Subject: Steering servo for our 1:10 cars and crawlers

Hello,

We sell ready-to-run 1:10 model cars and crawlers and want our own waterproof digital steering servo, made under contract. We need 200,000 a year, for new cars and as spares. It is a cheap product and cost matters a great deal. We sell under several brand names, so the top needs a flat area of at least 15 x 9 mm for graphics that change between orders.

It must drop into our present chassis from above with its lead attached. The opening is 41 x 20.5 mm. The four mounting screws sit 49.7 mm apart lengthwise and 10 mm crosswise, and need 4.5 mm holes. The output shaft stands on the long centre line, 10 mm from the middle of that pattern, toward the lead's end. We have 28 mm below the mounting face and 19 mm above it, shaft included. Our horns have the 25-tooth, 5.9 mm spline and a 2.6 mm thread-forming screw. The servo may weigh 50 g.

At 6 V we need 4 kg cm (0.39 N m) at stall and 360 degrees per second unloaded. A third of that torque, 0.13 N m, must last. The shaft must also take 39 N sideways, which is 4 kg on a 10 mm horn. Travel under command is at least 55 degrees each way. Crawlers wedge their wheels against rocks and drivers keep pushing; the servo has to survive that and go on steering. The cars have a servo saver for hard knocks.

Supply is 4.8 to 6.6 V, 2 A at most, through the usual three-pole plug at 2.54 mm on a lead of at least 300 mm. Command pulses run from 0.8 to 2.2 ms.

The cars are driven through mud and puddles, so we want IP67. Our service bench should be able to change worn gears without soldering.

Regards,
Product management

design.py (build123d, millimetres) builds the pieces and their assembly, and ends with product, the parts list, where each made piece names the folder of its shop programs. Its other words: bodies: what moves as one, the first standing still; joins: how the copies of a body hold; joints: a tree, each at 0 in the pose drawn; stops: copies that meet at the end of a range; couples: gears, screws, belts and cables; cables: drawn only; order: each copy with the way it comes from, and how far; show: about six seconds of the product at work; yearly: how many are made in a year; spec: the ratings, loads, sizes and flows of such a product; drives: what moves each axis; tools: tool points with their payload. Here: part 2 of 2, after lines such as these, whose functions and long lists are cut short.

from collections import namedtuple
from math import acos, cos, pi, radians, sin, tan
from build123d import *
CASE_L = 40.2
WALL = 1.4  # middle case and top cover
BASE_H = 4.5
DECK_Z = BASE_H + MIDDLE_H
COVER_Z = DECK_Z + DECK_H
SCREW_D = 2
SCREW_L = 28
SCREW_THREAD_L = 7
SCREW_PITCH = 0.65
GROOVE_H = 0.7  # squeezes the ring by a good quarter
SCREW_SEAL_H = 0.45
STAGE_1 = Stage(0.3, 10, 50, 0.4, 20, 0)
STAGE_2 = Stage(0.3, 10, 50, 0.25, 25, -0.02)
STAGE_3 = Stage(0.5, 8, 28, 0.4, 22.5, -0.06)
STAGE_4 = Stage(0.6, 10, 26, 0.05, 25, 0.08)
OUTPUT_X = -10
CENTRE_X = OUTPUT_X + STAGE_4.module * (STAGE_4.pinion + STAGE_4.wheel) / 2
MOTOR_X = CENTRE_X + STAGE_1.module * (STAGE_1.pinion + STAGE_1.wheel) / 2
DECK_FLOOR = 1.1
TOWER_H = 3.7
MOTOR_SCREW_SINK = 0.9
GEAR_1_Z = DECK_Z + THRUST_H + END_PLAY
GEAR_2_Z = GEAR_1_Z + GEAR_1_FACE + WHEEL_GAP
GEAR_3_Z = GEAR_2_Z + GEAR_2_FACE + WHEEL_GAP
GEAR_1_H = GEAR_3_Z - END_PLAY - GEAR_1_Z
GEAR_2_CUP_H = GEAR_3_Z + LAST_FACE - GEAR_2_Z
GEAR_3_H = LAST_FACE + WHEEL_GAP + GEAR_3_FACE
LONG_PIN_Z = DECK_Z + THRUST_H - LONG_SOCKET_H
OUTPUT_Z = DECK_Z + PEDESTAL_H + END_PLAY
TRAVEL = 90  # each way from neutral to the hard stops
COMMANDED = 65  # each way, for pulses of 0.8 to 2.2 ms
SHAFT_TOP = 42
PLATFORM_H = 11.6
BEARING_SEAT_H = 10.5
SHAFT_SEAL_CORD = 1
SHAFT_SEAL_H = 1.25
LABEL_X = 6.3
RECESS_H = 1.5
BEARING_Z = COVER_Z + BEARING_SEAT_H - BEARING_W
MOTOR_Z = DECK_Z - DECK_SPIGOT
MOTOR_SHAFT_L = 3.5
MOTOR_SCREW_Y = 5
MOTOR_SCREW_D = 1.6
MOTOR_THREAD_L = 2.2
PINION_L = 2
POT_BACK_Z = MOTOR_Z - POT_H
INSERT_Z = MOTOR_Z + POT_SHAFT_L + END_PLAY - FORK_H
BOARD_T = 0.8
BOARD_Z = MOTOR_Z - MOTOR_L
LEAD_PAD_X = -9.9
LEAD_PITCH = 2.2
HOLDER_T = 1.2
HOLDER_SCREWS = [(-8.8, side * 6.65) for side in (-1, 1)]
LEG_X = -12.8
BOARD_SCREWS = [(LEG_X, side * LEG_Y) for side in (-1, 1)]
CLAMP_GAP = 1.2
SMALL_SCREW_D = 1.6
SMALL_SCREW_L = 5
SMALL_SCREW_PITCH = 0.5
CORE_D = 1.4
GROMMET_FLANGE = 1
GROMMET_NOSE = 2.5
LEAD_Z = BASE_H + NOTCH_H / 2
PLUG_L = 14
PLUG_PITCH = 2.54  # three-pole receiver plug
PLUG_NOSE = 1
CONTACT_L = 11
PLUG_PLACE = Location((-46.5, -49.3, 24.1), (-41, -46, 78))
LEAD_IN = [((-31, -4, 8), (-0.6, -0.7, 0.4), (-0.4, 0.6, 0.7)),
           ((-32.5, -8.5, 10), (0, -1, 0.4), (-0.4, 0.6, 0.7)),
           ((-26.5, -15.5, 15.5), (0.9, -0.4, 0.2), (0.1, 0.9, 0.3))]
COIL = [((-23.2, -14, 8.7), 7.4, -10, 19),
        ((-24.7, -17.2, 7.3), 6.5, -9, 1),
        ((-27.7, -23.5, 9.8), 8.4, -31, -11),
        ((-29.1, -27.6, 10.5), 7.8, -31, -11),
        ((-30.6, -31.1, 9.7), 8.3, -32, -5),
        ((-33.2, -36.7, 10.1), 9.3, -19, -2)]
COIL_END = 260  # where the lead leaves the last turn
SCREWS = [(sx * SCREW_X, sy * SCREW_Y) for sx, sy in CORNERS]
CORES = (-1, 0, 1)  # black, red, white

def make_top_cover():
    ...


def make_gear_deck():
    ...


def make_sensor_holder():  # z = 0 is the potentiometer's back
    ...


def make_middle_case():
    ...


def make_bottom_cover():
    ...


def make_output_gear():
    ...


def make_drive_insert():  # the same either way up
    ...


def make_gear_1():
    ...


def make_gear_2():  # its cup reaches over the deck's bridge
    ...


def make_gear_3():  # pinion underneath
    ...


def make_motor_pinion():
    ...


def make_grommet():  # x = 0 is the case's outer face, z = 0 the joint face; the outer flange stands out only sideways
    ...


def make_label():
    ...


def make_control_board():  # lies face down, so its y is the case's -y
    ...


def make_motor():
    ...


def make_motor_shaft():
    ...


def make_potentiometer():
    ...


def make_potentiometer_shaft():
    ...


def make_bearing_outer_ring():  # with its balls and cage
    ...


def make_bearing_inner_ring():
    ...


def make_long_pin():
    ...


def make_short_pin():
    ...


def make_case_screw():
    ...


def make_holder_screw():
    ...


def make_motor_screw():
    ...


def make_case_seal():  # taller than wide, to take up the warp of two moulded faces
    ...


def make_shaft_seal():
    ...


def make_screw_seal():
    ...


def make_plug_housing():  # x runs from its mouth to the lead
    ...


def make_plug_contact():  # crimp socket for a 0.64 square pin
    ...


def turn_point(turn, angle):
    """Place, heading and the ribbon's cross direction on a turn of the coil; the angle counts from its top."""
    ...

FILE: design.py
def coil_points():
    """Each turn is a flat ring in front and steps over to the next one behind."""
    points = []
    for turn, after in zip(COIL, COIL[1:] + COIL[-1:]):
        for angle in range(0, 360, 30) if after is not turn else [*range(0, COIL_END, 30), COIL_END]:
            share = (1 - cos(pi * max(angle - 180, 0) / 180)) / 2
            points.append([a + (b - a) * share for a, b in zip(turn_point(turn, angle), turn_point(after, angle))])
    return points


def lead_core(k):
    """One core from its pad, where its bare end turns into the board's hole, under the clamp, through the grommet and round the coil, into its contact."""
    y = k * LEAD_PITCH
    way = [((x, y, BOARD_Z + CLAMP_GAP / 2), (-1, 0, 0)) for x in (LEAD_PAD_X, LEG_X - HOLDER_T / 2)]
    way += [((x - CASE_L / 2, y, LEAD_Z), (-1, 0, 0)) for x in (WALL + GROMMET_FLANGE, -GROMMET_FLANGE - GROMMET_NOSE)]
    way += [(Vector(at) + Vector(across).normalized() * k * CORE_D, heading) for at, heading, across in LEAD_IN]
    coil = [at + across.normalized() * k * CORE_D for at, _, across in coil_points()]
    ends = [way[-1][0], *coil, None]
    way += [(at, (after - before) if after else coil_points()[-1][1]) for before, at, after in zip(ends, coil, ends[2:])]
    plug = Plane(PLUG_PLACE)
    way += [(plug.from_local_coords((x, -k * PLUG_PITCH, 0)), -plug.x_dir) for x in (PLUG_L, PLUG_NOSE + CONTACT_L - 2.9)]
    return [["case", list(Vector(at)), list(Vector(heading).normalized())] for at, heading in way]


if __name__ == "__main__":
    case_seal, case_screw, screw_seal = make_case_seal(), make_case_screw(), make_screw_seal()
    motor_screw, holder_screw, contact = make_motor_screw(), make_holder_screw(), make_plug_contact()
    assembly = Compound(children=[
        Location((0, 0, 0)) * make_bottom_cover(),  # Bottom cover-1
        Location((0, 0, BASE_H)) * make_middle_case(),  # Middle case-1
        Location((0, 0, DECK_Z)) * make_gear_deck(),  # Gear deck-1
        Location((0, 0, COVER_Z)) * make_top_cover(),  # Top cover-1
        Location((LABEL_X, 0, COVER_Z + PLATFORM_H)) * make_label(),  # Label-1
        *[Location((0, 0, z)) * case_seal for z in (BASE_H - GROOVE_H / 2, DECK_Z + GROOVE_H / 2, COVER_Z - GROOVE_H / 2)],  # Case seal
        *[Location((x, y, RECESS_H), (180, 0, 0)) * case_screw for x, y in SCREWS],  # Case screw
        *[Location((x, y, RECESS_H + SCREW_SEAL_H / 2)) * screw_seal for x, y in SCREWS],  # Screw seal
        Location((OUTPUT_X, 0, OUTPUT_Z)) * make_output_gear(),  # Output gear-1
        Location((OUTPUT_X, 0, BEARING_Z)) * make_bearing_outer_ring(),  # Bearing outer ring-1
        Location((OUTPUT_X, 0, BEARING_Z)) * make_bearing_inner_ring(),  # Bearing inner ring-1
        Location((OUTPUT_X, 0, COVER_Z + BEARING_SEAT_H + SHAFT_SEAL_H - SHAFT_SEAL_CORD / 2)) * make_shaft_seal(),  # Shaft seal-1
        Location((CENTRE_X, 0, GEAR_1_Z)) * make_gear_1(),  # First gear-1
        Location((MOTOR_X, 0, GEAR_2_Z)) * make_gear_2(),  # Second gear-1
        Location((CENTRE_X, 0, GEAR_3_Z)) * make_gear_3(),  # Third gear-1
        Location((CENTRE_X, 0, LONG_PIN_Z)) * make_long_pin(),  # Long pin-1
        Location((MOTOR_X, 0, DECK_Z + TOWER_H)) * make_short_pin(),  # Short pin-1
        Location((MOTOR_X, 0, MOTOR_Z)) * make_motor(),  # Motor-1
        Location((MOTOR_X, 0, MOTOR_Z)) * make_motor_shaft(),  # Motor shaft-1
        Location((MOTOR_X, 0, MOTOR_Z + MOTOR_SHAFT_L - PINION_L), (0, 0, 180 / STAGE_1.pinion)) * make_motor_pinion(),  # Motor pinion-1
        *[Location((MOTOR_X, side * MOTOR_SCREW_Y, DECK_Z + DECK_FLOOR - MOTOR_SCREW_SINK)) * motor_screw for side in (-1, 1)],  # Motor screw
        Location((OUTPUT_X, 0, MOTOR_Z)) * make_potentiometer(),  # Potentiometer-1
        Location((OUTPUT_X, 0, MOTOR_Z)) * make_potentiometer_shaft(),  # Potentiometer shaft-1
        Location((OUTPUT_X, 0, INSERT_Z)) * make_drive_insert(),  # Drive insert-1
        Location((0, 0, POT_BACK_Z)) * make_sensor_holder(),  # Sensor holder-1
        *[Location((x, y, z), (180, 0, 0)) * holder_screw for z, places in ((POT_BACK_Z - HOLDER_T, HOLDER_SCREWS), (BOARD_Z - BOARD_T, BOARD_SCREWS)) for x, y in places],  # Holder screw
        Location((0, 0, BOARD_Z), (180, 0, 0)) * make_control_board(),  # Control board-1
        Location((-CASE_L / 2, 0, BASE_H)) * make_grommet(),  # Grommet-1
        PLUG_PLACE * make_plug_housing(),  # Plug housing-1
        *[PLUG_PLACE * Location((PLUG_NOSE, -k * PLUG_PITCH, 0)) * contact for k in CORES],  # Plug contact
    ])

MOTOR = "brushed DC motor 15.5 x 15, 6 V, 17500 rpm, stall 0.003 N m at 1.1 A"
POTENTIOMETER = "servo potentiometer 10 mm, 5k linear, 220 deg, flatted shaft 3, long board pins"
BEARING = "ball bearing MR106, open, 6 x 10 x 2.5"
PLUG = "servo lead with plug, 3 poles at 2.54, 6 V DC supply and signal, 3 A, 26 AWG x 350"
RATIOS = [-stage.wheel / stage.pinion for stage in (STAGE_1, STAGE_2, STAGE_3, STAGE_4)]  # 227.5:1 in all
ABOVE, BELOW = [0, 0, 1], [0, 0, -1]


def copies(name, count):
    return [f"{name}-{k + 1}" for k in range(count)]


def hinge(name, x, z, **more):
    return {"name": name, "type": "hinge", "on": "case", "moves": name, "at": [x, 0, z], "axis": [0, 0, 1], **more}


product = {
    "name": "Waterproof digital RC servo, 4 kg cm",
    "yearly": 200000,
    "pieces": {
        "Top cover": {"folder": "top_cover", "material": "PA6-GF30", "finish": "black plastic"},
        "Gear deck": {"folder": "gear_deck", "material": "PA6-GF30", "finish": "black plastic"},
        "Middle case": {"folder": "middle_case", "material": "aluminium 6063-T6", "finish": "aluminium"},
        "Bottom cover": {"folder": "bottom_cover", "material": "PA6-GF30", "finish": "black plastic"},
        "Output gear": {"folder": "output_gear", "material": "acetal (POM)", "finish": "white plastic"},
        "Third gear": {"folder": "third_gear", "material": "PA6-GF30", "finish": "white plastic"},
        "Second gear": {"folder": "second_gear", "material": "acetal (POM)", "finish": "white plastic"},
        "First gear": {"folder": "first_gear", "material": "PA6", "finish": "white plastic"},
        "Drive insert": {"folder": "drive_insert", "material": "PA6", "finish": "white plastic"},
        "Sensor holder": {"folder": "sensor_holder", "material": "PA6-GF30", "finish": "black plastic"},
        "Motor pinion": {"folder": "motor_pinion", "material": "brass C360", "finish": "brass"},
        "Control board": {"folder": "control_board", "material": "FR4", "finish": "green plastic"},
        "Case seal": {"folder": "case_seal", "material": "rubber NBR", "finish": "black rubber"},
        "Grommet": {"folder": "grommet", "material": "rubber NBR", "finish": "black rubber"},
        "Label": {"folder": "label", "material": "PET", "finish": "#f0582c plastic"},
        "Motor": {"bought": MOTOR, "material": "steel", "finish": "zinc steel", "grams": 14,
                  "threads": [{"male": False, "d": MOTOR_SCREW_D, "pitch": 0.35, "from": [0, side * MOTOR_SCREW_Y, 0], "to": [0, side * MOTOR_SCREW_Y, -MOTOR_THREAD_L]} for side in (-1, 1)]},
        "Motor shaft": {"bought": MOTOR, "material": "steel", "finish": "steel", "grams": 0.3},
        "Motor screw": {"bought": "ISO7045 M1.6x3"},
        "Potentiometer": {"bought": POTENTIOMETER, "material": "PBT-GF30", "finish": "black plastic", "grams": 1},
        "Potentiometer shaft": {"bought": POTENTIOMETER, "material": "brass", "finish": "brass", "grams": 0.7},
        "Holder screw": {"bought": "thread-forming pan head screw for plastics 1.6 x 5", "material": "steel", "finish": "zinc steel", "grams": 0.11,
                         "threads": [{"male": True, "d": SMALL_SCREW_D, "pitch": -SMALL_SCREW_PITCH, "from": [0, 0, 0], "to": [0, 0, -SMALL_SCREW_L]}]},
        "Bearing outer ring": {"bought": BEARING, "material": "steel", "finish": "steel", "grams": 0.46},
        "Bearing inner ring": {"bought": BEARING, "material": "steel", "finish": "steel", "grams": 0.2},
        "Long pin": {"bought": "hardened and ground dowel pin 1.2 x 17", "material": "hardened steel", "finish": "steel", "grams": 0.15},
        "Short pin": {"bought": "hardened and ground dowel pin 1.2 x 10.5", "material": "hardened steel", "finish": "steel", "grams": 0.09},
        "Case screw": {"bought": "thread-forming pan head screw for plastics 2 x 28, stainless, black", "material": "stainless steel", "finish": "blackened steel", "grams": 0.7,
                       "threads": [{"male": True, "d": SCREW_D, "pitch": -SCREW_PITCH, "from": [0, 0, SCREW_THREAD_L - SCREW_L], "to": [0, 0, -SCREW_L]}]},
        "Shaft seal": {"bought": "ORING 5.8x1", "material": "rubber NBR"},
        "Screw seal": {"bought": "ORING 1.9x0.6", "material": "rubber NBR"},
        "Plug housing": {"bought": PLUG, "material": "PA6", "finish": "black plastic", "grams": 0.25},
        "Plug contact": {"bought": PLUG, "material": "phosphor bronze", "finish": "brass", "grams": 0.08},
    },
    "bodies": {
        "case": ["Gear deck-1"],
        "output": ["Output gear-1", "Bearing inner ring-1", "Drive insert-1", "Potentiometer shaft-1"],
        "third gear": ["Third gear-1"],
        "second gear": ["Second gear-1"],
        "first gear": ["First gear-1"],
        "rotor": ["Motor shaft-1", "Motor pinion-1"],
    },
    "joins": [
        ["Motor pinion-1", "Motor shaft-1", "press"],
        ["Bearing outer ring-1", "Top cover-1", "press"],
        *[[part, "Gear deck-1", "press"] for part in ("Long pin-1", "Short pin-1", "Potentiometer-1")],
        ["Control board-1", "Motor-1", "solder"],
        ["Control board-1", "Potentiometer-1", "solder"],
        *[[screw, "Motor-1", "glue"] for screw in copies("Motor screw", 2)],  # thread-locking compound
        ["Label-1", "Top cover-1", "glue"],
    ],
    "joints": [
        hinge("output", OUTPUT_X, BEARING_Z, range=[-TRAVEL, TRAVEL]),
        hinge("third gear", CENTRE_X, GEAR_3_Z + GEAR_3_H / 2),
        hinge("second gear", MOTOR_X, GEAR_2_Z + GEAR_2_CUP_H),
        hinge("first gear", CENTRE_X, GEAR_1_Z + GEAR_1_H / 2),
        hinge("rotor", MOTOR_X, MOTOR_Z),
    ],
    "stops": [{"joint": "output", "at": at, "between": ["Output gear-1", "Top cover-1"]} for at in (-TRAVEL, TRAVEL)],
    "couples": [
        {"follows": "third gear", "drive": "output", "ratio": RATIOS[3], "between": ["Third gear-1", "Output gear-1"]},
        {"follows": "second gear", "drive": "third gear", "ratio": RATIOS[2], "between": ["Second gear-1", "Third gear-1"]},
        {"follows": "first gear", "drive": "second gear", "ratio": RATIOS[1], "between": ["First gear-1", "Second gear-1"]},
        {"follows": "rotor", "drive": "first gear", "ratio": RATIOS[0], "between": ["Motor pinion-1", "First gear-1"]},
    ],
    # Stall: 0.9 A x 0.0027 N m/A x 227.5 x 0.75 efficiency = 0.41 N m from 6 V up, where the controller limits the current; 0.79 A and 0.36 N m at 4.8 V.
    # A third of it may last. Unloaded it turns 460 deg/s at 6 V and 370 deg/s at 4.8 V, which is 60 deg in 0.16 s.
    "drives": [{"joint": "output", "by": ["Motor-1", "Motor shaft-1"], "rated": 0.13, "peak": 0.39, "speed": 360, "brake": False}],
    # The rating is a torque, 4 kg pulling sideways on a horn of 10 mm. No horn comes with the servo, so the load stands on the spline
    "tools": [{"on": "Output gear-1", "at": [OUTPUT_X, 0, SHAFT_TOP], "payload_kg": 4}],
    # Supply: 4.8 to 6.6 V, 2 A, from the receiver by the plug, on the red and black cores (26 AWG) to J1.2 and J1.1.
    # Logic: 4 V, 10 mA, from regulator U2, for controller U1 and the potentiometer.
    # Motor: from the H-bridge Q1 to Q4, which drives or brakes it and is chopped at 0.9 A by shunt R1; its two tags are soldered into the board at M1.
    # In a lasting stall or overload, a mean of over 0.5 A for 3 s, U1 lowers the limit to 0.5 A until the load eases; the servo goes on steering.
    # Resettable fuse F1, in the bridge's supply, carries 0.75 A for good (0.5 A when hot) and trips at 1.5 A if the bridge or the motor shorts.
    # Potentiometer: its three pins (ground, wiper, 4 V) are soldered into the board at RV1; the wiper goes to U1's converter.
    # Command: pulses of 0.8 to 2.2 ms on the white core to J1.3; U1 stops driving the motor when they cease. There is no holding brake and no stop button.
    "cables": [{"d": CORE_D, "finish": finish, "through": lead_core(k)} for k, finish in zip(CORES, ("black plastic", "#d82a2a plastic", "#d8d8dc plastic"))],
    "order": [
        # The deck is fitted out first; all that goes on it is pressed in, pinched or screwed
        {"put": ["Gear deck-1"]},
        {"put": ["Long pin-1", "Short pin-1"], "from": ABOVE, "travel": 14},
        {"put": ["Case seal-3"], "from": ABOVE, "travel": 20},
        {"put": ["Case seal-2"], "from": BELOW, "travel": 12},
        {"put": ["Potentiometer-1", "Potentiometer shaft-1"], "from": BELOW, "travel": 18},
        {"put": ["Sensor holder-1"], "from": BELOW, "travel": 16},
        {"put": copies("Holder screw", 4)[:2], "from": BELOW, "travel": 18},
        {"group": "motor", "steps": [{"put": ["Motor-1", "Motor shaft-1"]}, {"put": ["Motor pinion-1"], "from": ABOVE, "travel": 5}]},
        {"put": ["@motor"], "from": BELOW, "travel": 22},
        {"put": copies("Motor screw", 2), "from": ABOVE, "travel": 18},
        {"put": ["First gear-1"], "from": ABOVE, "travel": 16},
        {"put": ["Second gear-1"], "from": ABOVE, "travel": 14},
        {"put": ["Drive insert-1"], "from": ABOVE, "travel": 10},
        {"put": ["Output gear-1"], "from": ABOVE, "travel": 14},
        {"put": ["Third gear-1"], "from": ABOVE, "travel": 20},
        {"group": "cover", "steps": [{"put": ["Top cover-1"]}, {"put": ["Shaft seal-1"], "from": BELOW, "travel": 14},
                                     {"put": ["Bearing outer ring-1", "Bearing inner ring-1"], "from": BELOW, "travel": 14}]},
        {"put": ["@cover"], "from": ABOVE, "travel": 20},
        {"put": ["Label-1"], "from": ABOVE, "travel": 8},
        # The cover grips the pins; the servo is turned onto it and stays so until the case screws are in
        {"put": ["Middle case-1"], "from": BELOW, "travel": 22},
        {"put": ["Grommet-1"], "from": BELOW, "travel": 8},
        {"put": ["Control board-1"], "from": BELOW, "travel": 6},
        {"put": copies("Holder screw", 4)[2:], "from": BELOW, "travel": 10},
        {"group": "base", "steps": [{"put": ["Bottom cover-1"]}, {"put": ["Case seal-1"], "from": ABOVE, "travel": 4}]},
        {"put": ["@base"], "from": BELOW, "travel": 6},
        *[step for screw, seal in zip(copies("Case screw", 4), copies("Screw seal", 4)) for step in (
            {"group": f"sealed {screw}", "steps": [{"put": [screw]}, {"put": [seal], "from": ABOVE, "travel": 30}]},
            {"put": [f"@sealed {screw}"], "from": BELOW, "travel": 32})],
        {"put": ["Plug housing-1", *copies("Plug contact", 3)], "from": list(-Plane(PLUG_PLACE).x_dir), "travel": 15},
    ],
    "show": [{"move": {"output": 45}, "seconds": 1}, {"move": {"output": -45}, "seconds": 1.4}, {"move": {"output": COMMANDED}, "seconds": 1.4},
             {"move": {"output": -COMMANDED}, "seconds": 1.6}, {"move": {"output": 0}, "seconds": 1}],
    "spec": {"grams": 43, "volts": 6, "watts": 5.5, "ip": 67,
             "loads": [{"joint": "output", "newton_metres": 0.39}, {"on": "Output gear-1", "newtons": 39, "way": [0, 1, 0], "at": [OUTPUT_X, 0, SHAFT_TOP - 1]}]},
}
